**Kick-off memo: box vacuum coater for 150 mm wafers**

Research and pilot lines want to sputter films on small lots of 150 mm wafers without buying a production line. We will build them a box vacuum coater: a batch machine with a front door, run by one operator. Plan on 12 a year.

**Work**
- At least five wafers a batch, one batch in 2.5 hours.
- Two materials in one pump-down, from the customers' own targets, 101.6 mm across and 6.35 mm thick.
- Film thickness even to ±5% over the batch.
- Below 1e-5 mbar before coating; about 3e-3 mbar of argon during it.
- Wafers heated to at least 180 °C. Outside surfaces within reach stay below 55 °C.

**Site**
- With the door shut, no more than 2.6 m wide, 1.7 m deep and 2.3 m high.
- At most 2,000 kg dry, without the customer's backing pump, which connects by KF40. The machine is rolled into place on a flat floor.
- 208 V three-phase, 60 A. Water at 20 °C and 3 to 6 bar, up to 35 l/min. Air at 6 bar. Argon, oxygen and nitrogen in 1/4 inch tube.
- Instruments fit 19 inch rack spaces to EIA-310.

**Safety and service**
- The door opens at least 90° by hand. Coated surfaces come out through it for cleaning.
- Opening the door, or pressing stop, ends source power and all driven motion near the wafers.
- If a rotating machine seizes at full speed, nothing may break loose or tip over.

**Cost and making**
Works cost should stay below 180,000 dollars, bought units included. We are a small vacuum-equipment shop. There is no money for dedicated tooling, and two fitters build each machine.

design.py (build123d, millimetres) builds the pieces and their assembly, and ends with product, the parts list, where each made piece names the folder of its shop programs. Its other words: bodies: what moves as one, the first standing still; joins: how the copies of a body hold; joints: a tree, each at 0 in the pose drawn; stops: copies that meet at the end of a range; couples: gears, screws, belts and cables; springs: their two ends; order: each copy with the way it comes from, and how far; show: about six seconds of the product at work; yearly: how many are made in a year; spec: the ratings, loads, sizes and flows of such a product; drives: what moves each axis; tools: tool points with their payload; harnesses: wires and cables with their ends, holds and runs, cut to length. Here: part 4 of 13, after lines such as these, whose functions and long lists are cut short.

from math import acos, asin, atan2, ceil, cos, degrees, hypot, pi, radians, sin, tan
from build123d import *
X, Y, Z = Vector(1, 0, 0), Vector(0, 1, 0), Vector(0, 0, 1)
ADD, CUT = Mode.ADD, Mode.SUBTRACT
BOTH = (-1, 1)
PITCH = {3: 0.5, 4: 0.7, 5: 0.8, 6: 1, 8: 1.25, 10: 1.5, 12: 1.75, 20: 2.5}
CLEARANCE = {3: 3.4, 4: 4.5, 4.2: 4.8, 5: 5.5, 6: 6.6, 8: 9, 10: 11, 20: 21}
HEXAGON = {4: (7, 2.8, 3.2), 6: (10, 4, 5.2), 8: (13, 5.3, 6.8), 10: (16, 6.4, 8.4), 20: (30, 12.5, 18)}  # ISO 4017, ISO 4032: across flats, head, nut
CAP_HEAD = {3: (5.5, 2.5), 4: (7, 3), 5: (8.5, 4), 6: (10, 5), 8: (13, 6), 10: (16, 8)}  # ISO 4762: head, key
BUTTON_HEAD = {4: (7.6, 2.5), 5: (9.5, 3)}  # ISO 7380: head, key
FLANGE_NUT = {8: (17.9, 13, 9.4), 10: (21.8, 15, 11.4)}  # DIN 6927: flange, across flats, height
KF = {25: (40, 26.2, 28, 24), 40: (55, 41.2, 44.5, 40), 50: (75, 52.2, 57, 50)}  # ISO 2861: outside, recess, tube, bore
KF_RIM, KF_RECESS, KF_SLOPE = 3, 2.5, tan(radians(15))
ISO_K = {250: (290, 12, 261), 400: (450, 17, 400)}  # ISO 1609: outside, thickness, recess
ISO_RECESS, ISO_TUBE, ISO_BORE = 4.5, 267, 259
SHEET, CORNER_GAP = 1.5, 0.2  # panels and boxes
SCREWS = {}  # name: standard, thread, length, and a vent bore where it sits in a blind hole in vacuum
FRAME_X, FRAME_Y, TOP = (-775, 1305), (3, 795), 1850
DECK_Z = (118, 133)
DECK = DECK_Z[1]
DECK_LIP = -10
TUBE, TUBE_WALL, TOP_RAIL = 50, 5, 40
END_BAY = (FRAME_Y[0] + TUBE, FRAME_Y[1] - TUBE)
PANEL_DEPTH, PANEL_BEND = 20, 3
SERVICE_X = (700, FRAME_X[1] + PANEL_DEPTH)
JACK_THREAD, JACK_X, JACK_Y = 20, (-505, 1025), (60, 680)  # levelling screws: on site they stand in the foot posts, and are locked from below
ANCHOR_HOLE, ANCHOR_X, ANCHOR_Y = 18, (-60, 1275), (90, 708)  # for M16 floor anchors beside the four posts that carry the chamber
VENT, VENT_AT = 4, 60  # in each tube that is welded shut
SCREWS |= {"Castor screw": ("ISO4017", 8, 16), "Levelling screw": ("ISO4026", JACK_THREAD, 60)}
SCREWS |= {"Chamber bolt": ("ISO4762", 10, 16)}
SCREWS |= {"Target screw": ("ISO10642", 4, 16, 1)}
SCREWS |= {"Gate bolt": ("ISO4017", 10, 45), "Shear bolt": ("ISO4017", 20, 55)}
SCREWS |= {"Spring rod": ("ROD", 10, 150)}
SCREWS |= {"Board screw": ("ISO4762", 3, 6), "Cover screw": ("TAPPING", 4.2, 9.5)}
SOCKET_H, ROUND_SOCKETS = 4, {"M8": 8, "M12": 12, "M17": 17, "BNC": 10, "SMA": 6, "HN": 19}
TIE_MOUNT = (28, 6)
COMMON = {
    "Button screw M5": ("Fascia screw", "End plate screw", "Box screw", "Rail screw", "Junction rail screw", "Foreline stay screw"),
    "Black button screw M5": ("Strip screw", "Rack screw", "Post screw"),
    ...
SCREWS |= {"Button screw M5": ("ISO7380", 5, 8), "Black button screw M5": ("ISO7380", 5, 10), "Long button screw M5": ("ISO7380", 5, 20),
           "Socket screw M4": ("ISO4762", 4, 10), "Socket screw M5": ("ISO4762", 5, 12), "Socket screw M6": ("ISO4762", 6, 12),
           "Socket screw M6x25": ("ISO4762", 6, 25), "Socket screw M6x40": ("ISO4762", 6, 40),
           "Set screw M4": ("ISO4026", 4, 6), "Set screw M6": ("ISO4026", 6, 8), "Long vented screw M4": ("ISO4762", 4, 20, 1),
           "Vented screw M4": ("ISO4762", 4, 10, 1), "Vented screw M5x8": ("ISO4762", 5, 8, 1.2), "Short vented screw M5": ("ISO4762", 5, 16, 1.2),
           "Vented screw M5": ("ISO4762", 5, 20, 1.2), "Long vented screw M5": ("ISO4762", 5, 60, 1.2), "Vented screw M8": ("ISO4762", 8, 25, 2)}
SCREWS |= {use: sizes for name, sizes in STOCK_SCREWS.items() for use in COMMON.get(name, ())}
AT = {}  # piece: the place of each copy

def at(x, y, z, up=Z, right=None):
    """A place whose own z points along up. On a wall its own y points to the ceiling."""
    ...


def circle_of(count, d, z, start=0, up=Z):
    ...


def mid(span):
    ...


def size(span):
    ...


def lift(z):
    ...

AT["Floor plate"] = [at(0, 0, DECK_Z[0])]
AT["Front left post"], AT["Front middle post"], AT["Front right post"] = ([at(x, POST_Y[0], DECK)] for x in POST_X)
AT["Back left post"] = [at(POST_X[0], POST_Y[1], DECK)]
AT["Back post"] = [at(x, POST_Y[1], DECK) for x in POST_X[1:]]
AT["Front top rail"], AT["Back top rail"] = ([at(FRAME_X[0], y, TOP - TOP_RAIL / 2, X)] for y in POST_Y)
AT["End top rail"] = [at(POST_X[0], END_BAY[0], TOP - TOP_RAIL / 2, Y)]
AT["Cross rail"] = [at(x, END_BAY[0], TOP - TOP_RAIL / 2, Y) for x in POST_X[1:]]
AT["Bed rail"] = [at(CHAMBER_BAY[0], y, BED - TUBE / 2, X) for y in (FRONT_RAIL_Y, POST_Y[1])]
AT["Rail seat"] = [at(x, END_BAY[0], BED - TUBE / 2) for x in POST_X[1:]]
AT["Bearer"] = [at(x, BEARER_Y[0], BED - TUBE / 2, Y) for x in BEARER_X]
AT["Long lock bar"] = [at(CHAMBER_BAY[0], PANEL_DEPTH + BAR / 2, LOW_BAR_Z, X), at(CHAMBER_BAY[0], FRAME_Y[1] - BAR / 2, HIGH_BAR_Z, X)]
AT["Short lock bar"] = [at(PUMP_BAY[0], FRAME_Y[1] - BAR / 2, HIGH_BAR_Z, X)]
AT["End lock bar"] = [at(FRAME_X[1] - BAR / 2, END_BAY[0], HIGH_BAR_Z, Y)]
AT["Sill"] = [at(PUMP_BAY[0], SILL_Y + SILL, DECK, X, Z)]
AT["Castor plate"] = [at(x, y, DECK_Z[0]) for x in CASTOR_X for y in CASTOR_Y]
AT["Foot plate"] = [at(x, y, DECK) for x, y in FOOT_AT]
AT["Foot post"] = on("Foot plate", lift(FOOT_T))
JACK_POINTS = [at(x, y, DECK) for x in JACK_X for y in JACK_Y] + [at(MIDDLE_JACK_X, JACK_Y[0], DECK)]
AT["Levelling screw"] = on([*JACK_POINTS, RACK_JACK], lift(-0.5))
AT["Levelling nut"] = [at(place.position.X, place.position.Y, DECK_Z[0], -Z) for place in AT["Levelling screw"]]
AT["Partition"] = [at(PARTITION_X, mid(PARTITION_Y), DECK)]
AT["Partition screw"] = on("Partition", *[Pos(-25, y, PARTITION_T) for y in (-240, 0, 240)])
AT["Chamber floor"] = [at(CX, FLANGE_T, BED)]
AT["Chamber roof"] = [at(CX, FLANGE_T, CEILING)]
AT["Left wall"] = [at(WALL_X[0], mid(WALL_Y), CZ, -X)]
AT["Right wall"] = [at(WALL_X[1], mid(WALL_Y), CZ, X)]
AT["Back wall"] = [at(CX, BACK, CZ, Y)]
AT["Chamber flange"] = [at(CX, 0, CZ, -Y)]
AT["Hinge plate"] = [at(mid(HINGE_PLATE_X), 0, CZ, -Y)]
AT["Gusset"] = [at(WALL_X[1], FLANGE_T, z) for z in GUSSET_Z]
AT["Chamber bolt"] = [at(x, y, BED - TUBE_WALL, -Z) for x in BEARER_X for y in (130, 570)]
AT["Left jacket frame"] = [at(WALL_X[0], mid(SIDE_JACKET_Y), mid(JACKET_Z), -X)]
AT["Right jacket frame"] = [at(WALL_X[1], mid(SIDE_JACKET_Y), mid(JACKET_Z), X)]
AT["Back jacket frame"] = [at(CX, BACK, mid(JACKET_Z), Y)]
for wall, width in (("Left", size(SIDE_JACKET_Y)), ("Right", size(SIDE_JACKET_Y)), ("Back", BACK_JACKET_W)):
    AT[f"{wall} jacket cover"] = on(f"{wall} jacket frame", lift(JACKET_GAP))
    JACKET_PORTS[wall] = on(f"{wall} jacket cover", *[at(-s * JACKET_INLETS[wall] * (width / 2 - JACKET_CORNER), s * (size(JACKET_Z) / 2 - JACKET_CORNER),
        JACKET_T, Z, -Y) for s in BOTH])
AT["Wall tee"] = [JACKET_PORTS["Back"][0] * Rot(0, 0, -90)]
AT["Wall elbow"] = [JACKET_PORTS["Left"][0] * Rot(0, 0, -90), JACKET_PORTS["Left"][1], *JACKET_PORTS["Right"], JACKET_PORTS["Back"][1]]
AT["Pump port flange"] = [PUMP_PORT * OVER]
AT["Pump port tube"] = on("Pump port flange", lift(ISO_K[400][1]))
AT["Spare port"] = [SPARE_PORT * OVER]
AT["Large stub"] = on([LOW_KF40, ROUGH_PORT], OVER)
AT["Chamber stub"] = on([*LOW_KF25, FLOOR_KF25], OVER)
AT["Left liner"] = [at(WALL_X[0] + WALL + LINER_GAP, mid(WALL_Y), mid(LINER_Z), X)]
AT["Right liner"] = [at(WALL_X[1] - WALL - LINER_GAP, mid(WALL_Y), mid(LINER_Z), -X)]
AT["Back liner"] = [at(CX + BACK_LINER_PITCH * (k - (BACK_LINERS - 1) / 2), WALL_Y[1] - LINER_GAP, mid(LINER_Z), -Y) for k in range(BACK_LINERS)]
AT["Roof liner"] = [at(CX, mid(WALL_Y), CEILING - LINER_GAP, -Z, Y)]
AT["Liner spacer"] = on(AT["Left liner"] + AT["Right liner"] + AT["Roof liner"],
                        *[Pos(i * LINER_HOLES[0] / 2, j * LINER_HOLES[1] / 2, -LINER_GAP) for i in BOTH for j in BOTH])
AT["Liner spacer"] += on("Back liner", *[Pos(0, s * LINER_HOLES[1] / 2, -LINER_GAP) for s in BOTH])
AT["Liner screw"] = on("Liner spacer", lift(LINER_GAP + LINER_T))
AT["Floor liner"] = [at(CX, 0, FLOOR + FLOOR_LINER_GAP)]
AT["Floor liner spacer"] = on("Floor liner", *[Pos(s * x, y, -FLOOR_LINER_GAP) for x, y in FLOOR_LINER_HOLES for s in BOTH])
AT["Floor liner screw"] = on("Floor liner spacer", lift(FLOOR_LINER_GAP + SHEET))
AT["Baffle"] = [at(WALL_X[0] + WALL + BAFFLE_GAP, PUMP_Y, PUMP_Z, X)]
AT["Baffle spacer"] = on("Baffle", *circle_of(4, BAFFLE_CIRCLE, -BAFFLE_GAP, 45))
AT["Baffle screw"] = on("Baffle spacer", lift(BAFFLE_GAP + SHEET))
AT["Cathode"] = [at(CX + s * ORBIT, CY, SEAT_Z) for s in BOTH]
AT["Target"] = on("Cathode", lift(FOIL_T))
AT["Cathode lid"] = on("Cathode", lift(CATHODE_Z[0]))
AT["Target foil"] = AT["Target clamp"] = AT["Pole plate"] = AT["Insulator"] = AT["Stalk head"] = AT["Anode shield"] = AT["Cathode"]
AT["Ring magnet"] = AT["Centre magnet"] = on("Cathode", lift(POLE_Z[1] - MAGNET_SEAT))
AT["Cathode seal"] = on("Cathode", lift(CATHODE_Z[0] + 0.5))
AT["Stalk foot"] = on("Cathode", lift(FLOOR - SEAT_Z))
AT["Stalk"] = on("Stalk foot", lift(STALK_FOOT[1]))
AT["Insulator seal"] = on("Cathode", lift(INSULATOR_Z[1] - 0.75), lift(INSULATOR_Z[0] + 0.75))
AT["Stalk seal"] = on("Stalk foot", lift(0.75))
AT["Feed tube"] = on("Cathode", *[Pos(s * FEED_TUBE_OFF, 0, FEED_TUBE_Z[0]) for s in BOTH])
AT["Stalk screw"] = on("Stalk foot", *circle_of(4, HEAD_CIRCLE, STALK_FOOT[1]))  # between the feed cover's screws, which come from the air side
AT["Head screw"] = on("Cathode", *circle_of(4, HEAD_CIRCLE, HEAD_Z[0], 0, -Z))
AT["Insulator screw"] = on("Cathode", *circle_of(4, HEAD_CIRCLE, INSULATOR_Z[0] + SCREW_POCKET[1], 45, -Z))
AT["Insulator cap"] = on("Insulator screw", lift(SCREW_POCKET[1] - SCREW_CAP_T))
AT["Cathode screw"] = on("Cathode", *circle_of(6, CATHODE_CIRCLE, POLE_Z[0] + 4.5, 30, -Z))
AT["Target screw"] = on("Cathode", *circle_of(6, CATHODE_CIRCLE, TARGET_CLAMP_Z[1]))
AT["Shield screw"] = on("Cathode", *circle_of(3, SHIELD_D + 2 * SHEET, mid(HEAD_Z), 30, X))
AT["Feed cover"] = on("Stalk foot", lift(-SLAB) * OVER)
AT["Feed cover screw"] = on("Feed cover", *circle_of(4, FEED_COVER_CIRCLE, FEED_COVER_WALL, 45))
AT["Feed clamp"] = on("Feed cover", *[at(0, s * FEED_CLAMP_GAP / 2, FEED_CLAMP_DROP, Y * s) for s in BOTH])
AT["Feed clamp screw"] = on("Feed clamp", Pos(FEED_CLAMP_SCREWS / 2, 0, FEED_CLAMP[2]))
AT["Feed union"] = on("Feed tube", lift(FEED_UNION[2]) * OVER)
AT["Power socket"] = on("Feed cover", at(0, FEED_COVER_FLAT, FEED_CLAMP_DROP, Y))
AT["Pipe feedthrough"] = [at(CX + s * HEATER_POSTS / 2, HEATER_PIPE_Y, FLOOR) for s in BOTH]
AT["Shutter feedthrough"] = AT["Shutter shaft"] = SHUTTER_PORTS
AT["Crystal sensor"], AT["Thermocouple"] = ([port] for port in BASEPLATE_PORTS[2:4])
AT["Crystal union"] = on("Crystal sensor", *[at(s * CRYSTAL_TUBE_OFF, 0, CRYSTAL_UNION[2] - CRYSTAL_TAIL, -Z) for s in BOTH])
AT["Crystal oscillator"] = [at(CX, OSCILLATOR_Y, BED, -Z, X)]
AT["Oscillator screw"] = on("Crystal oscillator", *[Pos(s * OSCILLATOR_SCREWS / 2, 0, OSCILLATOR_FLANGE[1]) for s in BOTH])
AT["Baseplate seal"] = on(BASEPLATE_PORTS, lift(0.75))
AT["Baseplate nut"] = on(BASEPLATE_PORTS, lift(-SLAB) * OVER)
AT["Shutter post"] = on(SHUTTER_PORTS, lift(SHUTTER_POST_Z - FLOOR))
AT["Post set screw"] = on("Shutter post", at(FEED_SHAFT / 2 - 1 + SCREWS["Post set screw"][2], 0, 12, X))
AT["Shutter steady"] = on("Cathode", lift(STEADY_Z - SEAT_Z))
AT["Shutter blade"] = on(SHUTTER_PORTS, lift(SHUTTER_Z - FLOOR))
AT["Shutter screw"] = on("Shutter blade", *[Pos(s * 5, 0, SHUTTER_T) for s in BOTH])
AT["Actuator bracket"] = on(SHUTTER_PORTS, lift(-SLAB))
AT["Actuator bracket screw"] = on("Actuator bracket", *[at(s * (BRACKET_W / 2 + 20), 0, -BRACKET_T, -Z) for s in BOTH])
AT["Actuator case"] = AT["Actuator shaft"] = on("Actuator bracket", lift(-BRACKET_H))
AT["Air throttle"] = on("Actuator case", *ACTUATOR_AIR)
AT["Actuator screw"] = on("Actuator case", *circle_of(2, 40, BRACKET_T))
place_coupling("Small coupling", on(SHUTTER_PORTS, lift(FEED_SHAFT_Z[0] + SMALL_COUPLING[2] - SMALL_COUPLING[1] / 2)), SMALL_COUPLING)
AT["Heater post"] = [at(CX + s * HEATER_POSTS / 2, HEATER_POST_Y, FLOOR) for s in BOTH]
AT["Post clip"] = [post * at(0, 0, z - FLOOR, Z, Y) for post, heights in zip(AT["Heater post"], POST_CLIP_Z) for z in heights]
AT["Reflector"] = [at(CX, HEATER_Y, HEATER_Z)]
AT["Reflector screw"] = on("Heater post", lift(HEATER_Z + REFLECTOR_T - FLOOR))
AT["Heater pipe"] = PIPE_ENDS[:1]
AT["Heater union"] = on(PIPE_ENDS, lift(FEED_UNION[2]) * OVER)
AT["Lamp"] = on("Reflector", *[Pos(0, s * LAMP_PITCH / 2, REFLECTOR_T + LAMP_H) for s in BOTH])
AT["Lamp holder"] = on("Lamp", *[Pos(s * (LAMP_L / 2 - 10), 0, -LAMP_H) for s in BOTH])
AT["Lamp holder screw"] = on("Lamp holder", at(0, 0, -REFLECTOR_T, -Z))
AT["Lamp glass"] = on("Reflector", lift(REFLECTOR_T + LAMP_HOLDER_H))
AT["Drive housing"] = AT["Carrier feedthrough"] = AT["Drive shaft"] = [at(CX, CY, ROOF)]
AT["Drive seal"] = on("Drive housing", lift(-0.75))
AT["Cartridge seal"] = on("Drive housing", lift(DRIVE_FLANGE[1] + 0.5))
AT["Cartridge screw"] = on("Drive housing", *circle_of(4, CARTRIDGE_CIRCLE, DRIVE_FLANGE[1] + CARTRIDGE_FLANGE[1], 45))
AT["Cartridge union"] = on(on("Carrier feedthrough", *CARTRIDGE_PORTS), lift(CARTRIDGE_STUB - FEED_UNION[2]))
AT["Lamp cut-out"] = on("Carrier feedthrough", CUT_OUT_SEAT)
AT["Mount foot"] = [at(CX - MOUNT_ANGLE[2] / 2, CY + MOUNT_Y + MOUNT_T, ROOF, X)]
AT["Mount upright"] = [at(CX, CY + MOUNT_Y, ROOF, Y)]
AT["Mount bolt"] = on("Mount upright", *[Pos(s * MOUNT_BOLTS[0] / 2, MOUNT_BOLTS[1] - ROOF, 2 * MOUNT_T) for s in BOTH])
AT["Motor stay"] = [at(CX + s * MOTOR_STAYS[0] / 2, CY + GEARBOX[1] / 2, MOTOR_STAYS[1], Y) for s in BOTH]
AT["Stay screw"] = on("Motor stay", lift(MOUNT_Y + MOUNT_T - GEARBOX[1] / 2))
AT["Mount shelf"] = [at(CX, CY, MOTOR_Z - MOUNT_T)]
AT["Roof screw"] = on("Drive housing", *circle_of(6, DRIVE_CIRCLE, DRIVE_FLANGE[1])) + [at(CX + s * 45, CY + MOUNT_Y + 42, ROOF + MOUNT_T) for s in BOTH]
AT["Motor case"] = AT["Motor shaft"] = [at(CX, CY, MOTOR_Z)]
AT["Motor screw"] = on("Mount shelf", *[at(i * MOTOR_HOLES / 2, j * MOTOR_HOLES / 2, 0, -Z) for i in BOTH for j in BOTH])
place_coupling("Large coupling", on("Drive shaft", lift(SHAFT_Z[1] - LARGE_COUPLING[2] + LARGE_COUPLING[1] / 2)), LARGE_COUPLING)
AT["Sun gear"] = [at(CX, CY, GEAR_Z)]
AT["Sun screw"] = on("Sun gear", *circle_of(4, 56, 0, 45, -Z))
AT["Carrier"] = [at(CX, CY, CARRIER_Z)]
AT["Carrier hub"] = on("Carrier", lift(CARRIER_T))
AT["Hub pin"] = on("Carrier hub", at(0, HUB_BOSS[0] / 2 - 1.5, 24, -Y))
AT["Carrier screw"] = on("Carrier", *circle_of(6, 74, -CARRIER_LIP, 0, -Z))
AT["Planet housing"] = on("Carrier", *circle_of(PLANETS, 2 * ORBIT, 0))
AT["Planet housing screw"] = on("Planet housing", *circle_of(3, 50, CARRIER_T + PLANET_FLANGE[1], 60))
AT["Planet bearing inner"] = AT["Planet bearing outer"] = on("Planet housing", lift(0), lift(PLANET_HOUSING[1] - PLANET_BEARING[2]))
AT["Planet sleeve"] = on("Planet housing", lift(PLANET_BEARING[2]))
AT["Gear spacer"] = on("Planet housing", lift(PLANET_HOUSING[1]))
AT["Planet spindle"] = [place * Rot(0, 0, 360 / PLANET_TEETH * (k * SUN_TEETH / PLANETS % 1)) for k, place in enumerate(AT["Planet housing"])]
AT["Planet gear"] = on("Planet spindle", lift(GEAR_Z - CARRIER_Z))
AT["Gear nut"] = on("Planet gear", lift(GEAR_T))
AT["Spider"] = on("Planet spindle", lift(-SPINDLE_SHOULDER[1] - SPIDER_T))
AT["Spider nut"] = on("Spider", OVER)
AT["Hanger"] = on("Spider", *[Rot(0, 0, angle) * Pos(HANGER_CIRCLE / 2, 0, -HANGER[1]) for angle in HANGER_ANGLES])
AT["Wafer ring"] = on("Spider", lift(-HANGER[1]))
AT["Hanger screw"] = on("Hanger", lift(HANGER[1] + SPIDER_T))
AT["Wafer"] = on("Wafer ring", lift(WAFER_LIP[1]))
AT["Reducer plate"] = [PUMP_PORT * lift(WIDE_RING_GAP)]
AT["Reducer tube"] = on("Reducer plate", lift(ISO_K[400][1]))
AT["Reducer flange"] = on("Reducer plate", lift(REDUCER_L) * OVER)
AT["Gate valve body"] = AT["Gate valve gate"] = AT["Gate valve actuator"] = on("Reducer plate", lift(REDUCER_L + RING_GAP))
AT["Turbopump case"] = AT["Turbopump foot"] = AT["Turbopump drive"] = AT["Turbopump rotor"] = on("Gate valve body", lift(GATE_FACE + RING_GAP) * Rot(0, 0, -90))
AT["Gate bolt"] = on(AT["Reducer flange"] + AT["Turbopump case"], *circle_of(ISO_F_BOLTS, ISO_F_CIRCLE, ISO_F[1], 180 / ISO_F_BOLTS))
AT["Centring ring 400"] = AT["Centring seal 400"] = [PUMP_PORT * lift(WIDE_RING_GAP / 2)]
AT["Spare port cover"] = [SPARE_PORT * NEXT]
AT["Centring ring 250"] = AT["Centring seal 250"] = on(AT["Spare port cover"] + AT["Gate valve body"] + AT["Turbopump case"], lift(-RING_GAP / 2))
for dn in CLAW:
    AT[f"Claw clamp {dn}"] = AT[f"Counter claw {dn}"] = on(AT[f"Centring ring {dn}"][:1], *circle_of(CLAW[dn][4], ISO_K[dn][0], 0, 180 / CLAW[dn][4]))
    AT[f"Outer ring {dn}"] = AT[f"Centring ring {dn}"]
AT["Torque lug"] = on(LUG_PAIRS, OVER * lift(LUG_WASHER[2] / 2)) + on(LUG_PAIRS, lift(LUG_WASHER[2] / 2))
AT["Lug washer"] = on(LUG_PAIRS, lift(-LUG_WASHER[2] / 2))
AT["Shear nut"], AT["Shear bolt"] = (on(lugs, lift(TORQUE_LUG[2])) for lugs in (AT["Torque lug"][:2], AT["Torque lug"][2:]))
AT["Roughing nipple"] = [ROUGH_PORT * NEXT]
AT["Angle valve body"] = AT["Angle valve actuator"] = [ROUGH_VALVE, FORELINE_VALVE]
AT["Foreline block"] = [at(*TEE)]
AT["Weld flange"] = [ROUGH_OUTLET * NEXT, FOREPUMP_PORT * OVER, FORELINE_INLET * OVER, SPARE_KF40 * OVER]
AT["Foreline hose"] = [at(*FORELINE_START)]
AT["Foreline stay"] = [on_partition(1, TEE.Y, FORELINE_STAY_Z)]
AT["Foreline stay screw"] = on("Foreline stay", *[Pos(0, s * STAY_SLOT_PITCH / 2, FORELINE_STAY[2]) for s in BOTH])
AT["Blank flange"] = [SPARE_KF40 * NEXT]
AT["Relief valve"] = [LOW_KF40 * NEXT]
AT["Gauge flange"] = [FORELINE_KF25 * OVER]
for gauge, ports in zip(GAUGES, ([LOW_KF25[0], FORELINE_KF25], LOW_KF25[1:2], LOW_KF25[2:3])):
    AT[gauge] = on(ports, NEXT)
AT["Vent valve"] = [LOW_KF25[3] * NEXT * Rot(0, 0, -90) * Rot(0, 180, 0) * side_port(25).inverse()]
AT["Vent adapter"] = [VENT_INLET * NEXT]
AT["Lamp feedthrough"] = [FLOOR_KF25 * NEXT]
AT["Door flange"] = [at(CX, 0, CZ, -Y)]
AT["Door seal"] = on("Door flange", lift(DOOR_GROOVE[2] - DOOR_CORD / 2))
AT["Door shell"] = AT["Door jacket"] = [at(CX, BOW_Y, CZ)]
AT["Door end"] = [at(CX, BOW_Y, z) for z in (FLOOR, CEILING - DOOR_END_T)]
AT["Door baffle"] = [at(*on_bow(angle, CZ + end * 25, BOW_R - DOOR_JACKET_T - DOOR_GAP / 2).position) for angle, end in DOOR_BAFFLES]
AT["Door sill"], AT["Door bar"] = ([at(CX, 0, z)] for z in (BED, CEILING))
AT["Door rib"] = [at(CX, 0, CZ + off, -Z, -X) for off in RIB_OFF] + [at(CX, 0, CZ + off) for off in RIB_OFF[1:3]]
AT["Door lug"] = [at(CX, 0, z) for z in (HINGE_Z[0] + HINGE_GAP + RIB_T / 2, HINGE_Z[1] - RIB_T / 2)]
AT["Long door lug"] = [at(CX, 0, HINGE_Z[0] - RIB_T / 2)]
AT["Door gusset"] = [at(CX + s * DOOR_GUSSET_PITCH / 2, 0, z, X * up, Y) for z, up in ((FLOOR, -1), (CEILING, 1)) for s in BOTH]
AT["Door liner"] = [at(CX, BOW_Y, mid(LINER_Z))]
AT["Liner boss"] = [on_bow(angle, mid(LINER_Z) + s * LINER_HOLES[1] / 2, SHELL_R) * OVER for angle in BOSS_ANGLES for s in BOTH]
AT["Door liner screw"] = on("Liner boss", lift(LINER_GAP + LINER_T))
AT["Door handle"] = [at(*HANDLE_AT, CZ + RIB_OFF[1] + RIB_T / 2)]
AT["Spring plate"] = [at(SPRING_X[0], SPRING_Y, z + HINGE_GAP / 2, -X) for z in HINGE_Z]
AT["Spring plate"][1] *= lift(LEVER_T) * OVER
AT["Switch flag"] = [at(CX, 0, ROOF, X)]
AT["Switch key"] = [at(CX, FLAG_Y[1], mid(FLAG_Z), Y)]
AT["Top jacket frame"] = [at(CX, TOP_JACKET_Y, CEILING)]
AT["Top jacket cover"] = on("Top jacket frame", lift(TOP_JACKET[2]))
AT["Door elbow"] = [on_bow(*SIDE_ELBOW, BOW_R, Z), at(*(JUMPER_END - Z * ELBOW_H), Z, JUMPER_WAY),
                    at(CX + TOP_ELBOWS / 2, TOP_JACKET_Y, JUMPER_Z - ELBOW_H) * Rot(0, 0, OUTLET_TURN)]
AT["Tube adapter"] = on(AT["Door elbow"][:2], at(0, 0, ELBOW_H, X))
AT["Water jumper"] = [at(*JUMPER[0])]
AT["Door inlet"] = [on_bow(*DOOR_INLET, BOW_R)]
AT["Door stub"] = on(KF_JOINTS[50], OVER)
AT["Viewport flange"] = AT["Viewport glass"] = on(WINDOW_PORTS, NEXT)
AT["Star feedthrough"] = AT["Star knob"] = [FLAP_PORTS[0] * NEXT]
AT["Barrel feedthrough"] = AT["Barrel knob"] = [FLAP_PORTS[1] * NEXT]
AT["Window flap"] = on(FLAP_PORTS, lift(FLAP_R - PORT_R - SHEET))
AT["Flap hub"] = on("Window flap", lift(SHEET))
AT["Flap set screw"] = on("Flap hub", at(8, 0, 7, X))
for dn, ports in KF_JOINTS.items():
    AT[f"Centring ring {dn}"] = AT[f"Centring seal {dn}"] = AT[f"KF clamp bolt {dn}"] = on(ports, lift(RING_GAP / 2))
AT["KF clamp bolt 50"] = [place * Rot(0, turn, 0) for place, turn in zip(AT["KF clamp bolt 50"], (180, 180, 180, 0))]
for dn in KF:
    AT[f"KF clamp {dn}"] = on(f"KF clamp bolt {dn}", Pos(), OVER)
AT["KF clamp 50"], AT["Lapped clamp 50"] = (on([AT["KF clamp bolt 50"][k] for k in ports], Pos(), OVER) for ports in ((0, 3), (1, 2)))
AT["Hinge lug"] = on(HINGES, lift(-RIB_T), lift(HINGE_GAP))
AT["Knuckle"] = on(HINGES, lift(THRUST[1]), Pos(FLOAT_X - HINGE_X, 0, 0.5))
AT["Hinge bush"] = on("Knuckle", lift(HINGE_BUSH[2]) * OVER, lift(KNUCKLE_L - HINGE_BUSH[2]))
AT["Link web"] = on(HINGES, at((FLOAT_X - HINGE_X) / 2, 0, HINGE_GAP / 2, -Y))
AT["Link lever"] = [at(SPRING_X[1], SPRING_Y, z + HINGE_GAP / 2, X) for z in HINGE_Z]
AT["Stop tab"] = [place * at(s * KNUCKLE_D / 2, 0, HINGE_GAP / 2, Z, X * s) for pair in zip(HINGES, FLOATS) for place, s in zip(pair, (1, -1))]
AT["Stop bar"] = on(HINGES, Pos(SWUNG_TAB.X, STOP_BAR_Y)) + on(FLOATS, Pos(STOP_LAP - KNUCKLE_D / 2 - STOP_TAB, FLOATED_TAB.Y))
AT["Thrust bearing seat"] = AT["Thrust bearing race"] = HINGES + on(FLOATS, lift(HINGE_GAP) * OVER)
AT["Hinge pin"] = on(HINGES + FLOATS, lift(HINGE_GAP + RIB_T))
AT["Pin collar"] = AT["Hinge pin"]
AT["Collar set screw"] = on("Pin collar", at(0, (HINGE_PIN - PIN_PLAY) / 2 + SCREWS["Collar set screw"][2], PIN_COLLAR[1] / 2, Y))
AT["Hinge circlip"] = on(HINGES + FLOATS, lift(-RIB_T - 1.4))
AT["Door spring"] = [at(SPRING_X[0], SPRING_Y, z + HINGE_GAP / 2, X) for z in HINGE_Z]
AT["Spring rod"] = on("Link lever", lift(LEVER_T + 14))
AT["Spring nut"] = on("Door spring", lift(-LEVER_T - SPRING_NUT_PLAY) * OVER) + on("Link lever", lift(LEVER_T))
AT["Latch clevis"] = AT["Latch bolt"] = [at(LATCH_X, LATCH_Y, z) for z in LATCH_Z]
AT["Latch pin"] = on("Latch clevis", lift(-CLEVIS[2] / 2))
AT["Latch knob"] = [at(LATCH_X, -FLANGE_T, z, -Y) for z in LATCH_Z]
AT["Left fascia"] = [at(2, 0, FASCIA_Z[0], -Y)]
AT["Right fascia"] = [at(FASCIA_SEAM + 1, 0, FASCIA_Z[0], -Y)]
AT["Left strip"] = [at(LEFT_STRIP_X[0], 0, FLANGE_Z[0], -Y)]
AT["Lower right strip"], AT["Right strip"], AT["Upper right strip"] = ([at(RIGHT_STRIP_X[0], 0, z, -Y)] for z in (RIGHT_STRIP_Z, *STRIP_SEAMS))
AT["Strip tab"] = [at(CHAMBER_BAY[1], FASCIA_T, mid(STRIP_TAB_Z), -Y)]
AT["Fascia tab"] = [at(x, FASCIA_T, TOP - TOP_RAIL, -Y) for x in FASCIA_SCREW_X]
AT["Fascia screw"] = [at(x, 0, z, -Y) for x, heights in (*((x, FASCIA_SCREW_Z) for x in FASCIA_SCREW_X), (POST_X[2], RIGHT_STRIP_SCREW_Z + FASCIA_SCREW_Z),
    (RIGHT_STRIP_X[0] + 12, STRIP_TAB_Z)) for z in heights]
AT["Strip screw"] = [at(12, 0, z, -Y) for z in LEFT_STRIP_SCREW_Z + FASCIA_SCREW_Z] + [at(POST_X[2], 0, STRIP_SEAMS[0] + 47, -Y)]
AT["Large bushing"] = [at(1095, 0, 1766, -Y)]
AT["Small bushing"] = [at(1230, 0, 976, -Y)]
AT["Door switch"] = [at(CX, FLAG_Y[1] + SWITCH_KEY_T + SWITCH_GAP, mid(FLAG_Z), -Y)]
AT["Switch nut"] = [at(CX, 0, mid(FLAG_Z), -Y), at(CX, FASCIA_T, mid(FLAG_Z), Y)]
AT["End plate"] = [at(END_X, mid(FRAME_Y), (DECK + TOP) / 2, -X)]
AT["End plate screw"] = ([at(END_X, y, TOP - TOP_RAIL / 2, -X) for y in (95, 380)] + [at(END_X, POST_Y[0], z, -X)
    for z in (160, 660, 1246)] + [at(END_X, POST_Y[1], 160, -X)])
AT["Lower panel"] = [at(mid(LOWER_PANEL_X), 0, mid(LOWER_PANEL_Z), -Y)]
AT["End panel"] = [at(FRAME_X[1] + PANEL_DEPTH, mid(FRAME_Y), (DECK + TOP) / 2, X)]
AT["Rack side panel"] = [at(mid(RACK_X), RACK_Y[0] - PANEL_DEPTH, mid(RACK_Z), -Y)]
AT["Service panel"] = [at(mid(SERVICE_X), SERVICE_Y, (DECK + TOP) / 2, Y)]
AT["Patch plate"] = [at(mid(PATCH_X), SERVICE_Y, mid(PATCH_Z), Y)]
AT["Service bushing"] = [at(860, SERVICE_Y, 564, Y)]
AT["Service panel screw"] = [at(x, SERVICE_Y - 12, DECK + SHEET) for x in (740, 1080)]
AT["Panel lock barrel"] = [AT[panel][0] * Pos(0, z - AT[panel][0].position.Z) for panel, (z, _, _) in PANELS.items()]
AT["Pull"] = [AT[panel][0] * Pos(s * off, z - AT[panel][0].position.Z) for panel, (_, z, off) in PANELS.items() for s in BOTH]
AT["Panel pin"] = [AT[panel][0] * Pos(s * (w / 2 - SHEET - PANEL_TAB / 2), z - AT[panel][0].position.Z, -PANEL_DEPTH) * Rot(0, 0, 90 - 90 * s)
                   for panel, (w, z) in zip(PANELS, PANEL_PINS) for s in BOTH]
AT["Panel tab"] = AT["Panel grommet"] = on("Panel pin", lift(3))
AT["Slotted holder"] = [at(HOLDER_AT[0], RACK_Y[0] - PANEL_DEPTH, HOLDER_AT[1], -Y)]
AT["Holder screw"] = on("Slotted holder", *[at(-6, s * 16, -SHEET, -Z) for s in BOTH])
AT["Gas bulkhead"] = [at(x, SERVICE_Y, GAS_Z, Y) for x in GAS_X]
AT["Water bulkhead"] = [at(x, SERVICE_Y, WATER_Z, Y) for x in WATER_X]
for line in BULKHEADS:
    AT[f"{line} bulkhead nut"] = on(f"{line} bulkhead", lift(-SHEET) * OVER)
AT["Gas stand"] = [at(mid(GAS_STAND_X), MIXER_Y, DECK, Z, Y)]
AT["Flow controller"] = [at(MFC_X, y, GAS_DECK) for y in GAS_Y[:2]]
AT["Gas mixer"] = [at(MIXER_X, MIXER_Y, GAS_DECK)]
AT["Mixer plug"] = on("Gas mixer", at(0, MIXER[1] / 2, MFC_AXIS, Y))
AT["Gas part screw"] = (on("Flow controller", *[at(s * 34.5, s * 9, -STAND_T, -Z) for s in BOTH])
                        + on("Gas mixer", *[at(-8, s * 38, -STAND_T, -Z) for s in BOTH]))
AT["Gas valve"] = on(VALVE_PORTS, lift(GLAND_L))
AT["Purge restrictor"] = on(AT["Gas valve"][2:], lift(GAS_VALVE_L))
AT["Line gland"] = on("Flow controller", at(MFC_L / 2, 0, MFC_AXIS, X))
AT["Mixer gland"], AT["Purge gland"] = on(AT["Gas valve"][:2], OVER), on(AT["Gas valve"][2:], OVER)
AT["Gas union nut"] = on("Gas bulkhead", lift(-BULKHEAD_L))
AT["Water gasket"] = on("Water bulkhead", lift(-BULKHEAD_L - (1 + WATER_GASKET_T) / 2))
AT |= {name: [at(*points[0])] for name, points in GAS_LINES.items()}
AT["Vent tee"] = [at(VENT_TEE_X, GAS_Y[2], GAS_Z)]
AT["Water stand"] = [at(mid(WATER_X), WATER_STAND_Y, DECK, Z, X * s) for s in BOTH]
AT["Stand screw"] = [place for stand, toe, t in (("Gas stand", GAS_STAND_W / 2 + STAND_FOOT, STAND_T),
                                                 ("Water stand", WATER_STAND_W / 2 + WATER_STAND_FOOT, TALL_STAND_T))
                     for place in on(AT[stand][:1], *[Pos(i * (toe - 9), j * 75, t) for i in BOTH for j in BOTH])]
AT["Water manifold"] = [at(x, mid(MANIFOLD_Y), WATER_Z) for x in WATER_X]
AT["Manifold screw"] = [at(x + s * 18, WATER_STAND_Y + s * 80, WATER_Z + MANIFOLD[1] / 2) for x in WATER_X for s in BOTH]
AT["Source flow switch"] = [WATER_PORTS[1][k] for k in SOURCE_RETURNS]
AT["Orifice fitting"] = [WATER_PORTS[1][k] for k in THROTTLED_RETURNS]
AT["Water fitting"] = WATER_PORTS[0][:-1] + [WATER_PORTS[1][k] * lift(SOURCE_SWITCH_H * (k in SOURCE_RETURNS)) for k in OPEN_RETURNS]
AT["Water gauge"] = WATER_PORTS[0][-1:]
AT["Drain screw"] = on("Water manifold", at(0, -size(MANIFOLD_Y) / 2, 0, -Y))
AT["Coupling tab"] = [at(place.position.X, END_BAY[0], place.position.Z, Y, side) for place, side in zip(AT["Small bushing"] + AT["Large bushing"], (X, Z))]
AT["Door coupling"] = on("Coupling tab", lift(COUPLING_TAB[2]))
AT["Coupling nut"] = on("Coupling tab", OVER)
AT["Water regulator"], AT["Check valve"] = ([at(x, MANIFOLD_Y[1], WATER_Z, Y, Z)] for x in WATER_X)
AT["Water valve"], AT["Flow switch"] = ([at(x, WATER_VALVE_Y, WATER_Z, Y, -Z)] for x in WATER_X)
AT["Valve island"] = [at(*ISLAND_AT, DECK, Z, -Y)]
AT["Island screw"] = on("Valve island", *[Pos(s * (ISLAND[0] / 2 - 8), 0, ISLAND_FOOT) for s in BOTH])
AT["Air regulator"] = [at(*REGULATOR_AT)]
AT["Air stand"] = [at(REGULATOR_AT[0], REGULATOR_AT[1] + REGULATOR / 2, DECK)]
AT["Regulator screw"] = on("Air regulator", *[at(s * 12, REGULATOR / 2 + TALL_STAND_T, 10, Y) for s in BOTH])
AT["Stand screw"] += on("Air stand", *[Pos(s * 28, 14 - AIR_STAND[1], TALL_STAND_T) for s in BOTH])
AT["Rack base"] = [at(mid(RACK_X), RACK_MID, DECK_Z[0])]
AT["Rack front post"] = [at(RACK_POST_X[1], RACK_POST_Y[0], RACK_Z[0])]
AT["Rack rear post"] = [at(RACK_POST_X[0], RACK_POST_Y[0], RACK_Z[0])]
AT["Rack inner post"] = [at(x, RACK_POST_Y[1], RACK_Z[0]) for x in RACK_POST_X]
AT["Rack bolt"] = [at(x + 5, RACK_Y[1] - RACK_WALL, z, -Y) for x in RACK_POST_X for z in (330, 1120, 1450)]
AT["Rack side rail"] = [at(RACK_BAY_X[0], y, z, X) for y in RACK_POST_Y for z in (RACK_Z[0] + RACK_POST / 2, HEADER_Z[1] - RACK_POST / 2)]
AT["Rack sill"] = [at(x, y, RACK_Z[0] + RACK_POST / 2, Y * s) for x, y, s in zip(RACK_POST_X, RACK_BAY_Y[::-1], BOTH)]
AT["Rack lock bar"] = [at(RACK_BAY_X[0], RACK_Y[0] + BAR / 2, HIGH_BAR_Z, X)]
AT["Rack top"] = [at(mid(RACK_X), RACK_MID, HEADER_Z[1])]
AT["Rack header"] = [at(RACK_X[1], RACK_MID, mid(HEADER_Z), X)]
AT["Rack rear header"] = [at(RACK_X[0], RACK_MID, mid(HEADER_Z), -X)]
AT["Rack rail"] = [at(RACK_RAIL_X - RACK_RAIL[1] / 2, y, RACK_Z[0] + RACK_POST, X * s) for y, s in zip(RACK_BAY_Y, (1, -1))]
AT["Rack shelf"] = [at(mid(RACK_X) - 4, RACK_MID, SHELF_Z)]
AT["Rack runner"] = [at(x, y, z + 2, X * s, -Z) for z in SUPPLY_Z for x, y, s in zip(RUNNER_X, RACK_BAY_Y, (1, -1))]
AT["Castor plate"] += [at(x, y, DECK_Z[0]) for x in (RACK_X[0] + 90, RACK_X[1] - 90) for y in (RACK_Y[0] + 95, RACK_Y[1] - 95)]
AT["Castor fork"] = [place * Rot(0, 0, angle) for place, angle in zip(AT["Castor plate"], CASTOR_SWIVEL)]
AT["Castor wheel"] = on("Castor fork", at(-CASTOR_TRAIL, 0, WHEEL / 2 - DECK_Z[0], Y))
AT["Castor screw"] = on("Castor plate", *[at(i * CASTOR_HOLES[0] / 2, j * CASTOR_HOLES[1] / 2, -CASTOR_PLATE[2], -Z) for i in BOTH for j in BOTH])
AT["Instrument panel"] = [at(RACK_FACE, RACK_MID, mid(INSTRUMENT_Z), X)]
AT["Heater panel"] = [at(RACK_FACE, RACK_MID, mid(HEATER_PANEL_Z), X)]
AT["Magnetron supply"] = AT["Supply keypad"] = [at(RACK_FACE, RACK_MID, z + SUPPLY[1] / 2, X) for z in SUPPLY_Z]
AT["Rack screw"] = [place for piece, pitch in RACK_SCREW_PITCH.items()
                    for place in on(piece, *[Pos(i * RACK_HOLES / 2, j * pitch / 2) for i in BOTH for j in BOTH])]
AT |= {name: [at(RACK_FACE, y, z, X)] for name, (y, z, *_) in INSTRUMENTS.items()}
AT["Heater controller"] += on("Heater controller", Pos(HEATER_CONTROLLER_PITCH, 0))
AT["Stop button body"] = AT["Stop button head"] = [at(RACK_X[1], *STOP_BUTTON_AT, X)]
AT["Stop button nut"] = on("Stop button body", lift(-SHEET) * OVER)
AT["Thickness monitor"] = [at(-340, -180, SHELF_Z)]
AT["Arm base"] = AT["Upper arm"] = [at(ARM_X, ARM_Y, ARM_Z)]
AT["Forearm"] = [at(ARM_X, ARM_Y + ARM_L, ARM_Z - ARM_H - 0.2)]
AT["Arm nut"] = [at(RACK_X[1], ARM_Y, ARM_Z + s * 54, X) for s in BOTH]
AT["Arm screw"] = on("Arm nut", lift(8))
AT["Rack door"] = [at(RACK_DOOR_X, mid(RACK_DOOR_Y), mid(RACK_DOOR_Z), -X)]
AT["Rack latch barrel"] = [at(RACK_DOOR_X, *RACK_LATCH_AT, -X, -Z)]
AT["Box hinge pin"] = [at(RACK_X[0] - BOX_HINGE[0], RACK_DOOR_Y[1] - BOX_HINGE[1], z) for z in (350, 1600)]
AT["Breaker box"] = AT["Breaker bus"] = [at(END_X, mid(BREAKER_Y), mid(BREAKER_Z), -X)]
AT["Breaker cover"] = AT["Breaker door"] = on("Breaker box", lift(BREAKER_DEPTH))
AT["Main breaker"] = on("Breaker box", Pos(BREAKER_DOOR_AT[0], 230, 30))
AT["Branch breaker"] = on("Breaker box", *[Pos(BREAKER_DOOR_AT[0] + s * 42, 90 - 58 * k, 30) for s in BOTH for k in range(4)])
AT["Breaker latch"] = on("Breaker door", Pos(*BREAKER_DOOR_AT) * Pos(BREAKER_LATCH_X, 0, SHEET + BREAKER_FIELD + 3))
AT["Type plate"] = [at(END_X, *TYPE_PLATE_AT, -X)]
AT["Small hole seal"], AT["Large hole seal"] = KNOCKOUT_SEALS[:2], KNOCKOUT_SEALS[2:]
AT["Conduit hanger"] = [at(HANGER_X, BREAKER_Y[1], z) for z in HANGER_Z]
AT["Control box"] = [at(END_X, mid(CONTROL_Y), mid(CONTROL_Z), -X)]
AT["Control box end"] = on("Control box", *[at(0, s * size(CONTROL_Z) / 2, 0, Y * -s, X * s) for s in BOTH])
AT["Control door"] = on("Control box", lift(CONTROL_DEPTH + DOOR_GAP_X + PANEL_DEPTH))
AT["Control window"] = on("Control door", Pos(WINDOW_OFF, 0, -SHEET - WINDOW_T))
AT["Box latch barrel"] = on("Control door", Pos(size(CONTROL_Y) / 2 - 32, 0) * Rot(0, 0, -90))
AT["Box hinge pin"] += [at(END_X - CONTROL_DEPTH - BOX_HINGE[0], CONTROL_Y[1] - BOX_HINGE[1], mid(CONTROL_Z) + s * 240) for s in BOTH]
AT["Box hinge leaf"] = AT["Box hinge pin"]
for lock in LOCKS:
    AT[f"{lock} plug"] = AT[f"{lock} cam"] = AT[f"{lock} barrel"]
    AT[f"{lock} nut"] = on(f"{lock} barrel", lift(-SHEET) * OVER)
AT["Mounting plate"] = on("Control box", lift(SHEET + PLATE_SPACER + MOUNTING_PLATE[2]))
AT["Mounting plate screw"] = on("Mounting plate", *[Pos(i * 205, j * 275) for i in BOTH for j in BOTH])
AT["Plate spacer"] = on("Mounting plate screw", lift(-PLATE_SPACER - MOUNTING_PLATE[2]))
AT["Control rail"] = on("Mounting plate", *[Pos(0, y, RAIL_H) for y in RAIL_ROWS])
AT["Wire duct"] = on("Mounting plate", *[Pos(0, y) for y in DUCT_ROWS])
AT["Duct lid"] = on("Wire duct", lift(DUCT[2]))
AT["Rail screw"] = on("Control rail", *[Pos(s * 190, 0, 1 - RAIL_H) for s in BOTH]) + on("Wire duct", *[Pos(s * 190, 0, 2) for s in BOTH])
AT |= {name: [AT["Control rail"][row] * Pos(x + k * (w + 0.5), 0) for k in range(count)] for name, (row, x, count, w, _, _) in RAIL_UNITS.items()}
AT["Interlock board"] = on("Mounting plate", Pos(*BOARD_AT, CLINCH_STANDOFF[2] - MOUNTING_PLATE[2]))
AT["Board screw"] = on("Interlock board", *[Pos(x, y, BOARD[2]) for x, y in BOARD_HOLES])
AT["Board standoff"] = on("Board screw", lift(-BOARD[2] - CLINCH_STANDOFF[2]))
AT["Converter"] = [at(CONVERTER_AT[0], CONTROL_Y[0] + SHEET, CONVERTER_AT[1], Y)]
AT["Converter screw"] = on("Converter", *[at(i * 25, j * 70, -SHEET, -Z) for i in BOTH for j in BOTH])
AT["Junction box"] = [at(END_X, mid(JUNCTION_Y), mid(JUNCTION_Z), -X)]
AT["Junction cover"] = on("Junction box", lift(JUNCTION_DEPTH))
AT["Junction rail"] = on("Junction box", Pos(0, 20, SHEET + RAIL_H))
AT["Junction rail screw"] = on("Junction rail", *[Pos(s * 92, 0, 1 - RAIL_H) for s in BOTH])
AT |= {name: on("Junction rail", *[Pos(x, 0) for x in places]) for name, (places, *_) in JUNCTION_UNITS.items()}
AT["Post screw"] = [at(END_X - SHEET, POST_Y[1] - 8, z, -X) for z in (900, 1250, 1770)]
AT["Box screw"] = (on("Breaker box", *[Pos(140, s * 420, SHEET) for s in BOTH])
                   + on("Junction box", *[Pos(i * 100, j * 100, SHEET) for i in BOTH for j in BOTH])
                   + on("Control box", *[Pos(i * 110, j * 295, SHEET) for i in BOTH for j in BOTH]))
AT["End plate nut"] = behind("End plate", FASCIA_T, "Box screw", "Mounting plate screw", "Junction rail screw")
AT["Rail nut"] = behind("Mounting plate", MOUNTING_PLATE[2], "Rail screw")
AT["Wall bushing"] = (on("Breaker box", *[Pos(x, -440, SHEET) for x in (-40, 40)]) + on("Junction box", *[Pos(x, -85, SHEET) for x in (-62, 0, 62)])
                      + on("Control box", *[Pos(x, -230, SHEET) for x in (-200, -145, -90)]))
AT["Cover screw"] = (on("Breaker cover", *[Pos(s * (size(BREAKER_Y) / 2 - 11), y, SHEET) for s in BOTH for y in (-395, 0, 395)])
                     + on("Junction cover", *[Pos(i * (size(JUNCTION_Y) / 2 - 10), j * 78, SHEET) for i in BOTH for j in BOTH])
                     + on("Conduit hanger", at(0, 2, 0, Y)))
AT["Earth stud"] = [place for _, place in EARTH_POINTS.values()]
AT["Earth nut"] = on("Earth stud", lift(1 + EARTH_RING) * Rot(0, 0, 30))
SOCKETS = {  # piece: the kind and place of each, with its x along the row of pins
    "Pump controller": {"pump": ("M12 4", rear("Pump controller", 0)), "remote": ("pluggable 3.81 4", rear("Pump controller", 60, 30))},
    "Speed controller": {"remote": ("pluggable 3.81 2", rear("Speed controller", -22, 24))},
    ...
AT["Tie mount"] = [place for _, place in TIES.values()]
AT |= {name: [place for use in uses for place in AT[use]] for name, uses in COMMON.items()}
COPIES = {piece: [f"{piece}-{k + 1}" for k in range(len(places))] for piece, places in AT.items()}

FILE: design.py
for name, uses in COMMON.items():
    in_turn = iter(COPIES[name])
    COPIES |= {use: [next(in_turn) for _ in AT[use]] for use in uses}


# ======== Features ========


def block(x, y, z, mode=ADD):
    """A box; each size is a span, or a width about the origin."""
    x, y, z = (s if isinstance(s, tuple) else (-s / 2, s / 2) for s in (x, y, z))
    with Locations((mid(x), mid(y), mid(z))):
        Box(size(x), size(y), size(z), mode=mode)


def rod(d, z0, z1, places=(Pos(),), mode=ADD):
    """A round boss from z0 to z1 at each place."""
    with Locations(*[place * lift((z0 + z1) / 2) for place in places]):
        Cylinder(d / 2, z1 - z0, mode=mode)


def bore(d, z0, z1, places=(Pos(),)):
    rod(d, z0, z1, places, CUT)


def hexagon(flats, z0, z1, place=Pos(), mode=ADD):
    with BuildSketch(Plane(place * lift(z0))) as outline:
        RegularPolygon(flats / 2, 6, major_radius=False)
    extrude(outline.sketch, z1 - z0, mode=mode)


def pad(w, h, r, z0, z1, place=Pos(), mode=ADD):
    """Extrudes a rectangle with rounded corners."""
    with BuildSketch(Plane(place * lift(z0))) as outline:
        RectangleRounded(w, h, r)
    extrude(outline.sketch, z1 - z0, mode=mode)


def plate(points, z0, z1, mode=ADD):
    with BuildSketch(Plane.XY.offset(z0)) as outline:
        Polygon(*points, align=None)
    extrude(outline.sketch, z1 - z0, dir=Z, mode=mode)


def turned(*profile, mode=ADD, place=Pos()):
    """Revolves a profile of (diameter, z) about z."""
    with BuildSketch(Plane(place * Plane.XZ.location)) as outline:
        Polygon(*[(d / 2, z) for d, z in profile], align=None)
    revolve(outline.sketch, Axis(place), mode=mode)


def ring_groove(root, z0, z1):
    turned((root, z0), (root + 10, z0), (root + 10, z1), (root, z1), mode=CUT)


def sector(r, start, end, z0, z1, mode=ADD):
    with BuildSketch(Plane.XY.offset(z0)) as outline:
        with BuildLine():
            arc = CenterArc((0, 0), r, start, end - start)
            Polyline(arc @ 1, (0, 0), arc @ 0)
        make_face()
    extrude(outline.sketch, z1 - z0, dir=Z, mode=mode)


def folded(points, t, length, plane=Plane.XZ, r=0):
    """Sheet bent along a middle line, inside radius r or t, evenly to both sides of the plane."""
    line = [Vector(*p) for p in points]
    across = [Z.cross((b - a).normalized()) for a, b in zip(line, line[1:])]
    mitres = [across[0], *((a + b) / (1 + a.dot(b)) for a, b in zip(across, across[1:])), across[-1]]
    left, right = ([p + m * (side * t / 2) for p, m in zip(line, mitres)] for side in (1, -1))
    with BuildSketch(plane) as outline:
        Polygon(*right, *left[::-1], align=None)
        for k in range(1, len(line) - 1):
            corners = (left[k], right[k]) if across[k - 1].cross(across[k]).Z > 0 else (right[k], left[k])
            for corner, radius in zip(corners, (r or t, (r or t) + t)):
                fillet(outline.vertices().sort_by_distance(corner)[0], radius)
    extrude(outline.sketch, length / 2, both=True)


def pan(w, h, depth, r=SHEET, lips=(0, 0)):
    """A panel with its face on z = 0 and four edges folded to -z, with mitred return lips if given. Beyond their reliefs the corners close for welding."""
    t, bend, relief = SHEET, r + SHEET, r + 2 * SHEET
    block(w - 2 * bend, h - 2 * bend, (-t, 0))
    for way, half, length, lip in ((X, w / 2, h, lips[0]), (-X, w / 2, h, lips[0]), (Y, h / 2, w, lips[1]), (-Y, h / 2, w, lips[1])):
        wall, section, side = half - t / 2, Plane((0, 0, 0), way, way.cross(Z)), Plane((0, 0, 0), way, Z)
        folded([(half - relief, -t / 2), (wall, -t / 2), (wall, -relief - t)], t, length - 2 * bend, section, r)
        with Locations(side):
            block((half - t, half), length - 2 * (t + CORNER_GAP), ((relief if lip else 0) - depth, -relief))
        if lip:
            root, tip = length / 2 - relief - 0.5, length / 2 - lip - 0.5
            folded([(wall, relief + t - depth), (wall, t / 2 - depth), (half - relief, t / 2 - depth)], t, 2 * root, section, r)
            with BuildSketch(side.offset(-depth)) as mitred:
                Polygon((half - relief, -root), (half - relief, root), (half - lip, tip), (half - lip, -tip), align=None)
            extrude(mitred.sketch, t)


def box_tube(w, h, wall, length):
    """Along z from 0."""
    pad(w, h, 1.5 * wall, 0, length)
    pad(w - 2 * wall, h - 2 * wall, 0.5 * wall, 0, length, mode=CUT)


def bent_path(points, radius):
    """A line through the corner points, drawn from the first of them."""
    line = [Vector(p) - Vector(points[0]) for p in points]
    with BuildLine() as path:
        start = line[0]
        for before, corner, after in zip(line, line[1:], line[2:]):
            come, go = (corner - before).normalized(), (after - corner).normalized()
            back = radius * tan(radians(come.get_angle(go)) / 2)
            Line(start, corner - come * back)
            start = corner + go * back
            TangentArc(corner - come * back, start, tangent=come)
        Line(start, line[-1])
    return path.wire()


def bent_tube(points, d, wall, radius):
    path = bent_path(points, radius)
    with BuildSketch(Plane(origin=(0, 0, 0), z_dir=Vector(points[1]) - Vector(points[0]))) as ring:
        Circle(d / 2)
        Circle(d / 2 - wall, mode=CUT)
    sweep(ring.sketch, path)


def barbs(w, h, t, width):
    """Snap barbs on the upper and lower side of a body of w x h, behind a panel t thick."""
    for side in BOTH:
        with BuildSketch(Plane.YZ) as barb:
            Polygon((side * h / 2, -t), (side * (h / 2 + 0.8), -t), (side * h / 2, -t - 6), align=None)
        extrude(barb.sketch, min(width, w) / 2, both=True)


def spots(piece, mate):
    """The copies of a mate, or a list of places, in the coordinates of the piece."""
    return [AT[piece][0].inverse() * place for place in (AT[mate] if isinstance(mate, str) else mate)]


def clear(piece, *screws):
    """Clearance holes for the named screws."""
    for screw in screws:
        standard, d, length, *_ = SCREWS[screw]
        bore(CLEARANCE[d], -length, 0.5, spots(piece, screw))
        if standard == "ISO10642":
            for place in spots(piece, screw):
                turned((0, 0), (2.24 * d, 0), (0, -1.12 * d), mode=CUT, place=place)


def tapped(d, length, places=(Pos(),)):
    """A thread 1.5 pitches longer than its screw, in a core hole 2 pitches deeper again."""
    depth = length + ceil(1.5 * PITCH[d])
    bore(d, -depth, 0, places)
    bore(round(d - PITCH[d], 1), -depth - ceil(2 * PITCH[d]), 0, places)


def tap(piece, *screws):
    """Tapped holes for the named screws."""
    for screw in screws:
        tapped(*SCREWS[screw][1:3], spots(piece, screw))


def sockets(piece):
    for kind, place in SOCKETS[piece].values():
        family, *sizes = kind.split()
        if family in ROUND_SOCKETS:
            rod(ROUND_SOCKETS[family], -1, SOCKET_H, [place])
        else:
            pad(int(sizes[0]) * 1.4 + 18 if family == "D-sub" else int(sizes[1]) * float(sizes[0]) + 1.5, 10, 1, -1, SOCKET_H, place)


# ======== Standard parts ========


def make_screw(standard, d, length, vent=0):
    with BuildPart() as screw:
        tip, point_length = (0.2 * d, 0.8 * d) if standard == "TAPPING" else (d - 1, 0.5)
        turned((0, 0), (d, 0), (d, point_length - length), (tip, -length), (0, -length))
        if standard == "ISO4017":
            hexagon(HEXAGON[d][0], 0, HEXAGON[d][1])
        elif standard == "ISO4762":
            rod(CAP_HEAD[d][0], 0, d)
            hexagon(CAP_HEAD[d][1], d / 2, d, mode=CUT)
        elif standard == "TAPPING":
            turned((0, 0), (8, 0), (8, 2), (7.2, 3.1), (5.2, 3.5), (0, 3.5))
            block(4.2, 0.8, (1.6, 3.5), CUT)
            block(0.8, 4.2, (1.6, 3.5), CUT)
        elif standard == "ISO7380":
            head, key = BUTTON_HEAD[d]
            turned((0, 0), (head, 0), (head, 0.1 * d), (0.85 * head, 0.3 * d), (0.45 * head, 0.55 * d), (0, 0.55 * d))
            hexagon(key, 0.2 * d, d, mode=CUT)
        elif standard == "ISO10642":
            turned((0, 0), (2.24 * d, 0), (0, -1.12 * d))
            hexagon(BUTTON_HEAD[d][1], -0.4 * d, 0, mode=CUT)
        elif standard == "ISO4026":
            hexagon(d / 2, -0.45 * d, 0, mode=CUT)
        if vent:
            bore(vent, -length, d)
    return screw.part


def make_nut(d, flats, height):
    with BuildPart() as nut:
        hexagon(flats, 0, height)
        bore(d, 0, height)
    return nut.part


def make_flange_nut(d):
    flange, flats, height = FLANGE_NUT[d]
    with BuildPart() as nut:
        turned((0, 0), (flange, 0), (flange, 1.5), (flats - 1, 3.3), (flats - 1, height - 1), (flats - 3, height), (0, height))
        hexagon(flats, 0, height - 2)
        bore(d, 0, height)
    return nut.part


def make_clinch_nut(d, shank, body):
    with BuildPart() as nut:
        turned((d, -0.9), (shank, -0.9), (shank, 0), (body, 0), (body, 2), (d, 2))
    return nut.part


def make_weld_stud(d, length):
    with BuildPart() as stud:
        turned((0, 0), (2 * d + 1, 0), (2 * d + 1, 1), (d - 0.7, 1), (d - 0.7, 2), (d, 2), (d, length - 0.6), (d - 1.2, length), (0, length))
    return stud.part

def make_tie_mount():
    w, h = TIE_MOUNT
    with BuildPart() as mount:
        pad(w, w, 2, 0, 2)
        block(14, 10, (0, h))
        block(6, 10, (2, 4), CUT)
    return mount.part


def make_ring(inside, outside, height):
    with BuildPart() as ring:
        rod(outside, 0, height)
        bore(inside, 0, height)
    return ring.part


def make_pin(d, length):
    with BuildPart() as pin:
        rod(d, 0, length)
        chamfer(pin.edges().filter_by(GeomType.CIRCLE), 0.5)
    return pin.part


def make_spring_pin(d, length):
    with BuildPart() as pin:
        add(make_pin(d, length))
        bore(round(0.6 * d), 0, length)
        block(0.8, (0, d), (0, length), CUT)
    return pin.part


def make_o_ring(inside, cord):
    with BuildPart() as ring:
        Torus((inside + cord) / 2, cord / 2)
    return ring.part


def make_bushing(outside, hole, inside, t, proud):
    """A snap-in bushing for a wall t thick."""
    with BuildPart() as bushing:
        turned((inside, proud - 1), (inside + 2, proud), (outside - 3, proud), (outside, proud - 1.5), (outside, 0), (hole - 0.2, 0), (hole - 0.2, -t),
               (hole + 1.2, -t), (hole - 1, -t - 5), (inside, -t - 5))
    return bushing.part


def make_ribbed_bushing(outside, hole, inside, t, proud):
    with BuildPart() as bushing:
        add(make_bushing(outside, hole, inside, t, proud))
        rod(4, 0, proud - 2, circle_of(10, outside - 0.5, 0, 18))
    return bushing.part


def kf_flange(dn, length, place=Pos(), blank=False):
    """A KF flange with its face on z = 0 and its tube along +z."""
    outside, recess, tube, inside = KF[dn]
    inside = 0 if blank else inside
    turned((inside, KF_RECESS), (recess, KF_RECESS), (recess, 0), (outside, 0), (outside, KF_RIM), (tube, KF_RIM + KF_SLOPE * (outside - tube) / 2),
           (tube, length), (inside, length), place=place)


def claw_groove(dn):
    outside, t, _ = ISO_K[dn]
    return (outside - 15, t), (outside - 15, t - 2), (outside - 5, t - 2), (outside - 5, t)


def iso_k_flange(dn, inside):
    """An ISO-K flange with its face on z = 0 and the claw groove in its back."""
    outside, t, recess = ISO_K[dn]
    rod(outside, 0, t)
    bore(recess, 0, ISO_RECESS)
    bore(inside, 0, t)
    turned(*claw_groove(dn), mode=CUT)


def make_kf_stub(dn, length):
    with BuildPart() as stub:
        kf_flange(dn, length)
    return stub.part


# ======== Frame ========


def make_floor_plate():
    """It stands on four castors and carries the posts, the stands and the partition."""
    (left, right), (front, back) = FRAME_X, FRAME_Y
    with BuildPart() as deck:
        plate([(left, front), (2, front), (2, DECK_LIP), (right + PANEL_DEPTH, DECK_LIP), (right + PANEL_DEPTH, back + PANEL_DEPTH),
               (SERVICE_X[0], back + PANEL_DEPTH), (SERVICE_X[0], back), (left, back)], 0, size(DECK_Z))
        for screw in ("Castor screw", "Partition screw", "Stand screw", "Island screw", "Service panel screw"):
            bore(SCREWS[screw][1], -SCREWS[screw][2] - size(DECK_Z), 0, spots("Floor plate", screw))
        bore(JACK_THREAD, -size(DECK_Z), 0, spots("Floor plate", JACK_POINTS))
        bore(ANCHOR_HOLE, 0, size(DECK_Z), [Pos(x, y) for x in ANCHOR_X for y in ANCHOR_Y])
    return deck.part


def post_tube():
    return make_tube_length(TUBE, TUBE, TUBE_WALL, TOP - TOP_RAIL - DECK)


def vented(blank, side=-Y):
    """A tube that is welded shut at both ends breathes through one wall."""
    with BuildPart() as member:
        add(blank)
        bore(VENT, 0, TUBE, [at(0, 0, VENT_AT, side)])
    return member.part


def make_back_post():
    return vented(post_tube())


def drilled(blank, piece, *screws):
    with BuildPart() as member:
        add(blank)
        tap(piece, *screws)
    return member.part


def make_back_left_post():
    return drilled(post_tube(), "Back left post", "End plate screw", "Post screw")


def make_front_left_post():
    return drilled(post_tube(), "Front left post", "End plate screw", "Rack bolt")


def make_front_middle_post():
    return drilled(post_tube(), "Front middle post", "Strip screw", "Rack bolt")


def make_front_right_post():
    return drilled(post_tube(), "Front right post", "Fascia screw", "Strip screw")


def make_tube_length(w, h, wall, length):
    with BuildPart() as member:
        box_tube(w, h, wall, length)
    return member.part


def make_angle_length(leg, t, length):
    with BuildPart() as member:
        plate([(0, 0), (leg, 0), (leg, t), (t, t), (t, leg), (0, leg)], 0, length)
    return member.part


def make_back_top_rail():
    return make_tube_length(TUBE, TOP_RAIL, TUBE_WALL, size(FRAME_X))


def make_front_top_rail():
    return drilled(make_back_top_rail(), "Front top rail", "Fascia screw", "Strip screw")


def make_cross_rail():
    return vented(make_tube_length(TUBE, TOP_RAIL, TUBE_WALL, size(END_BAY)))
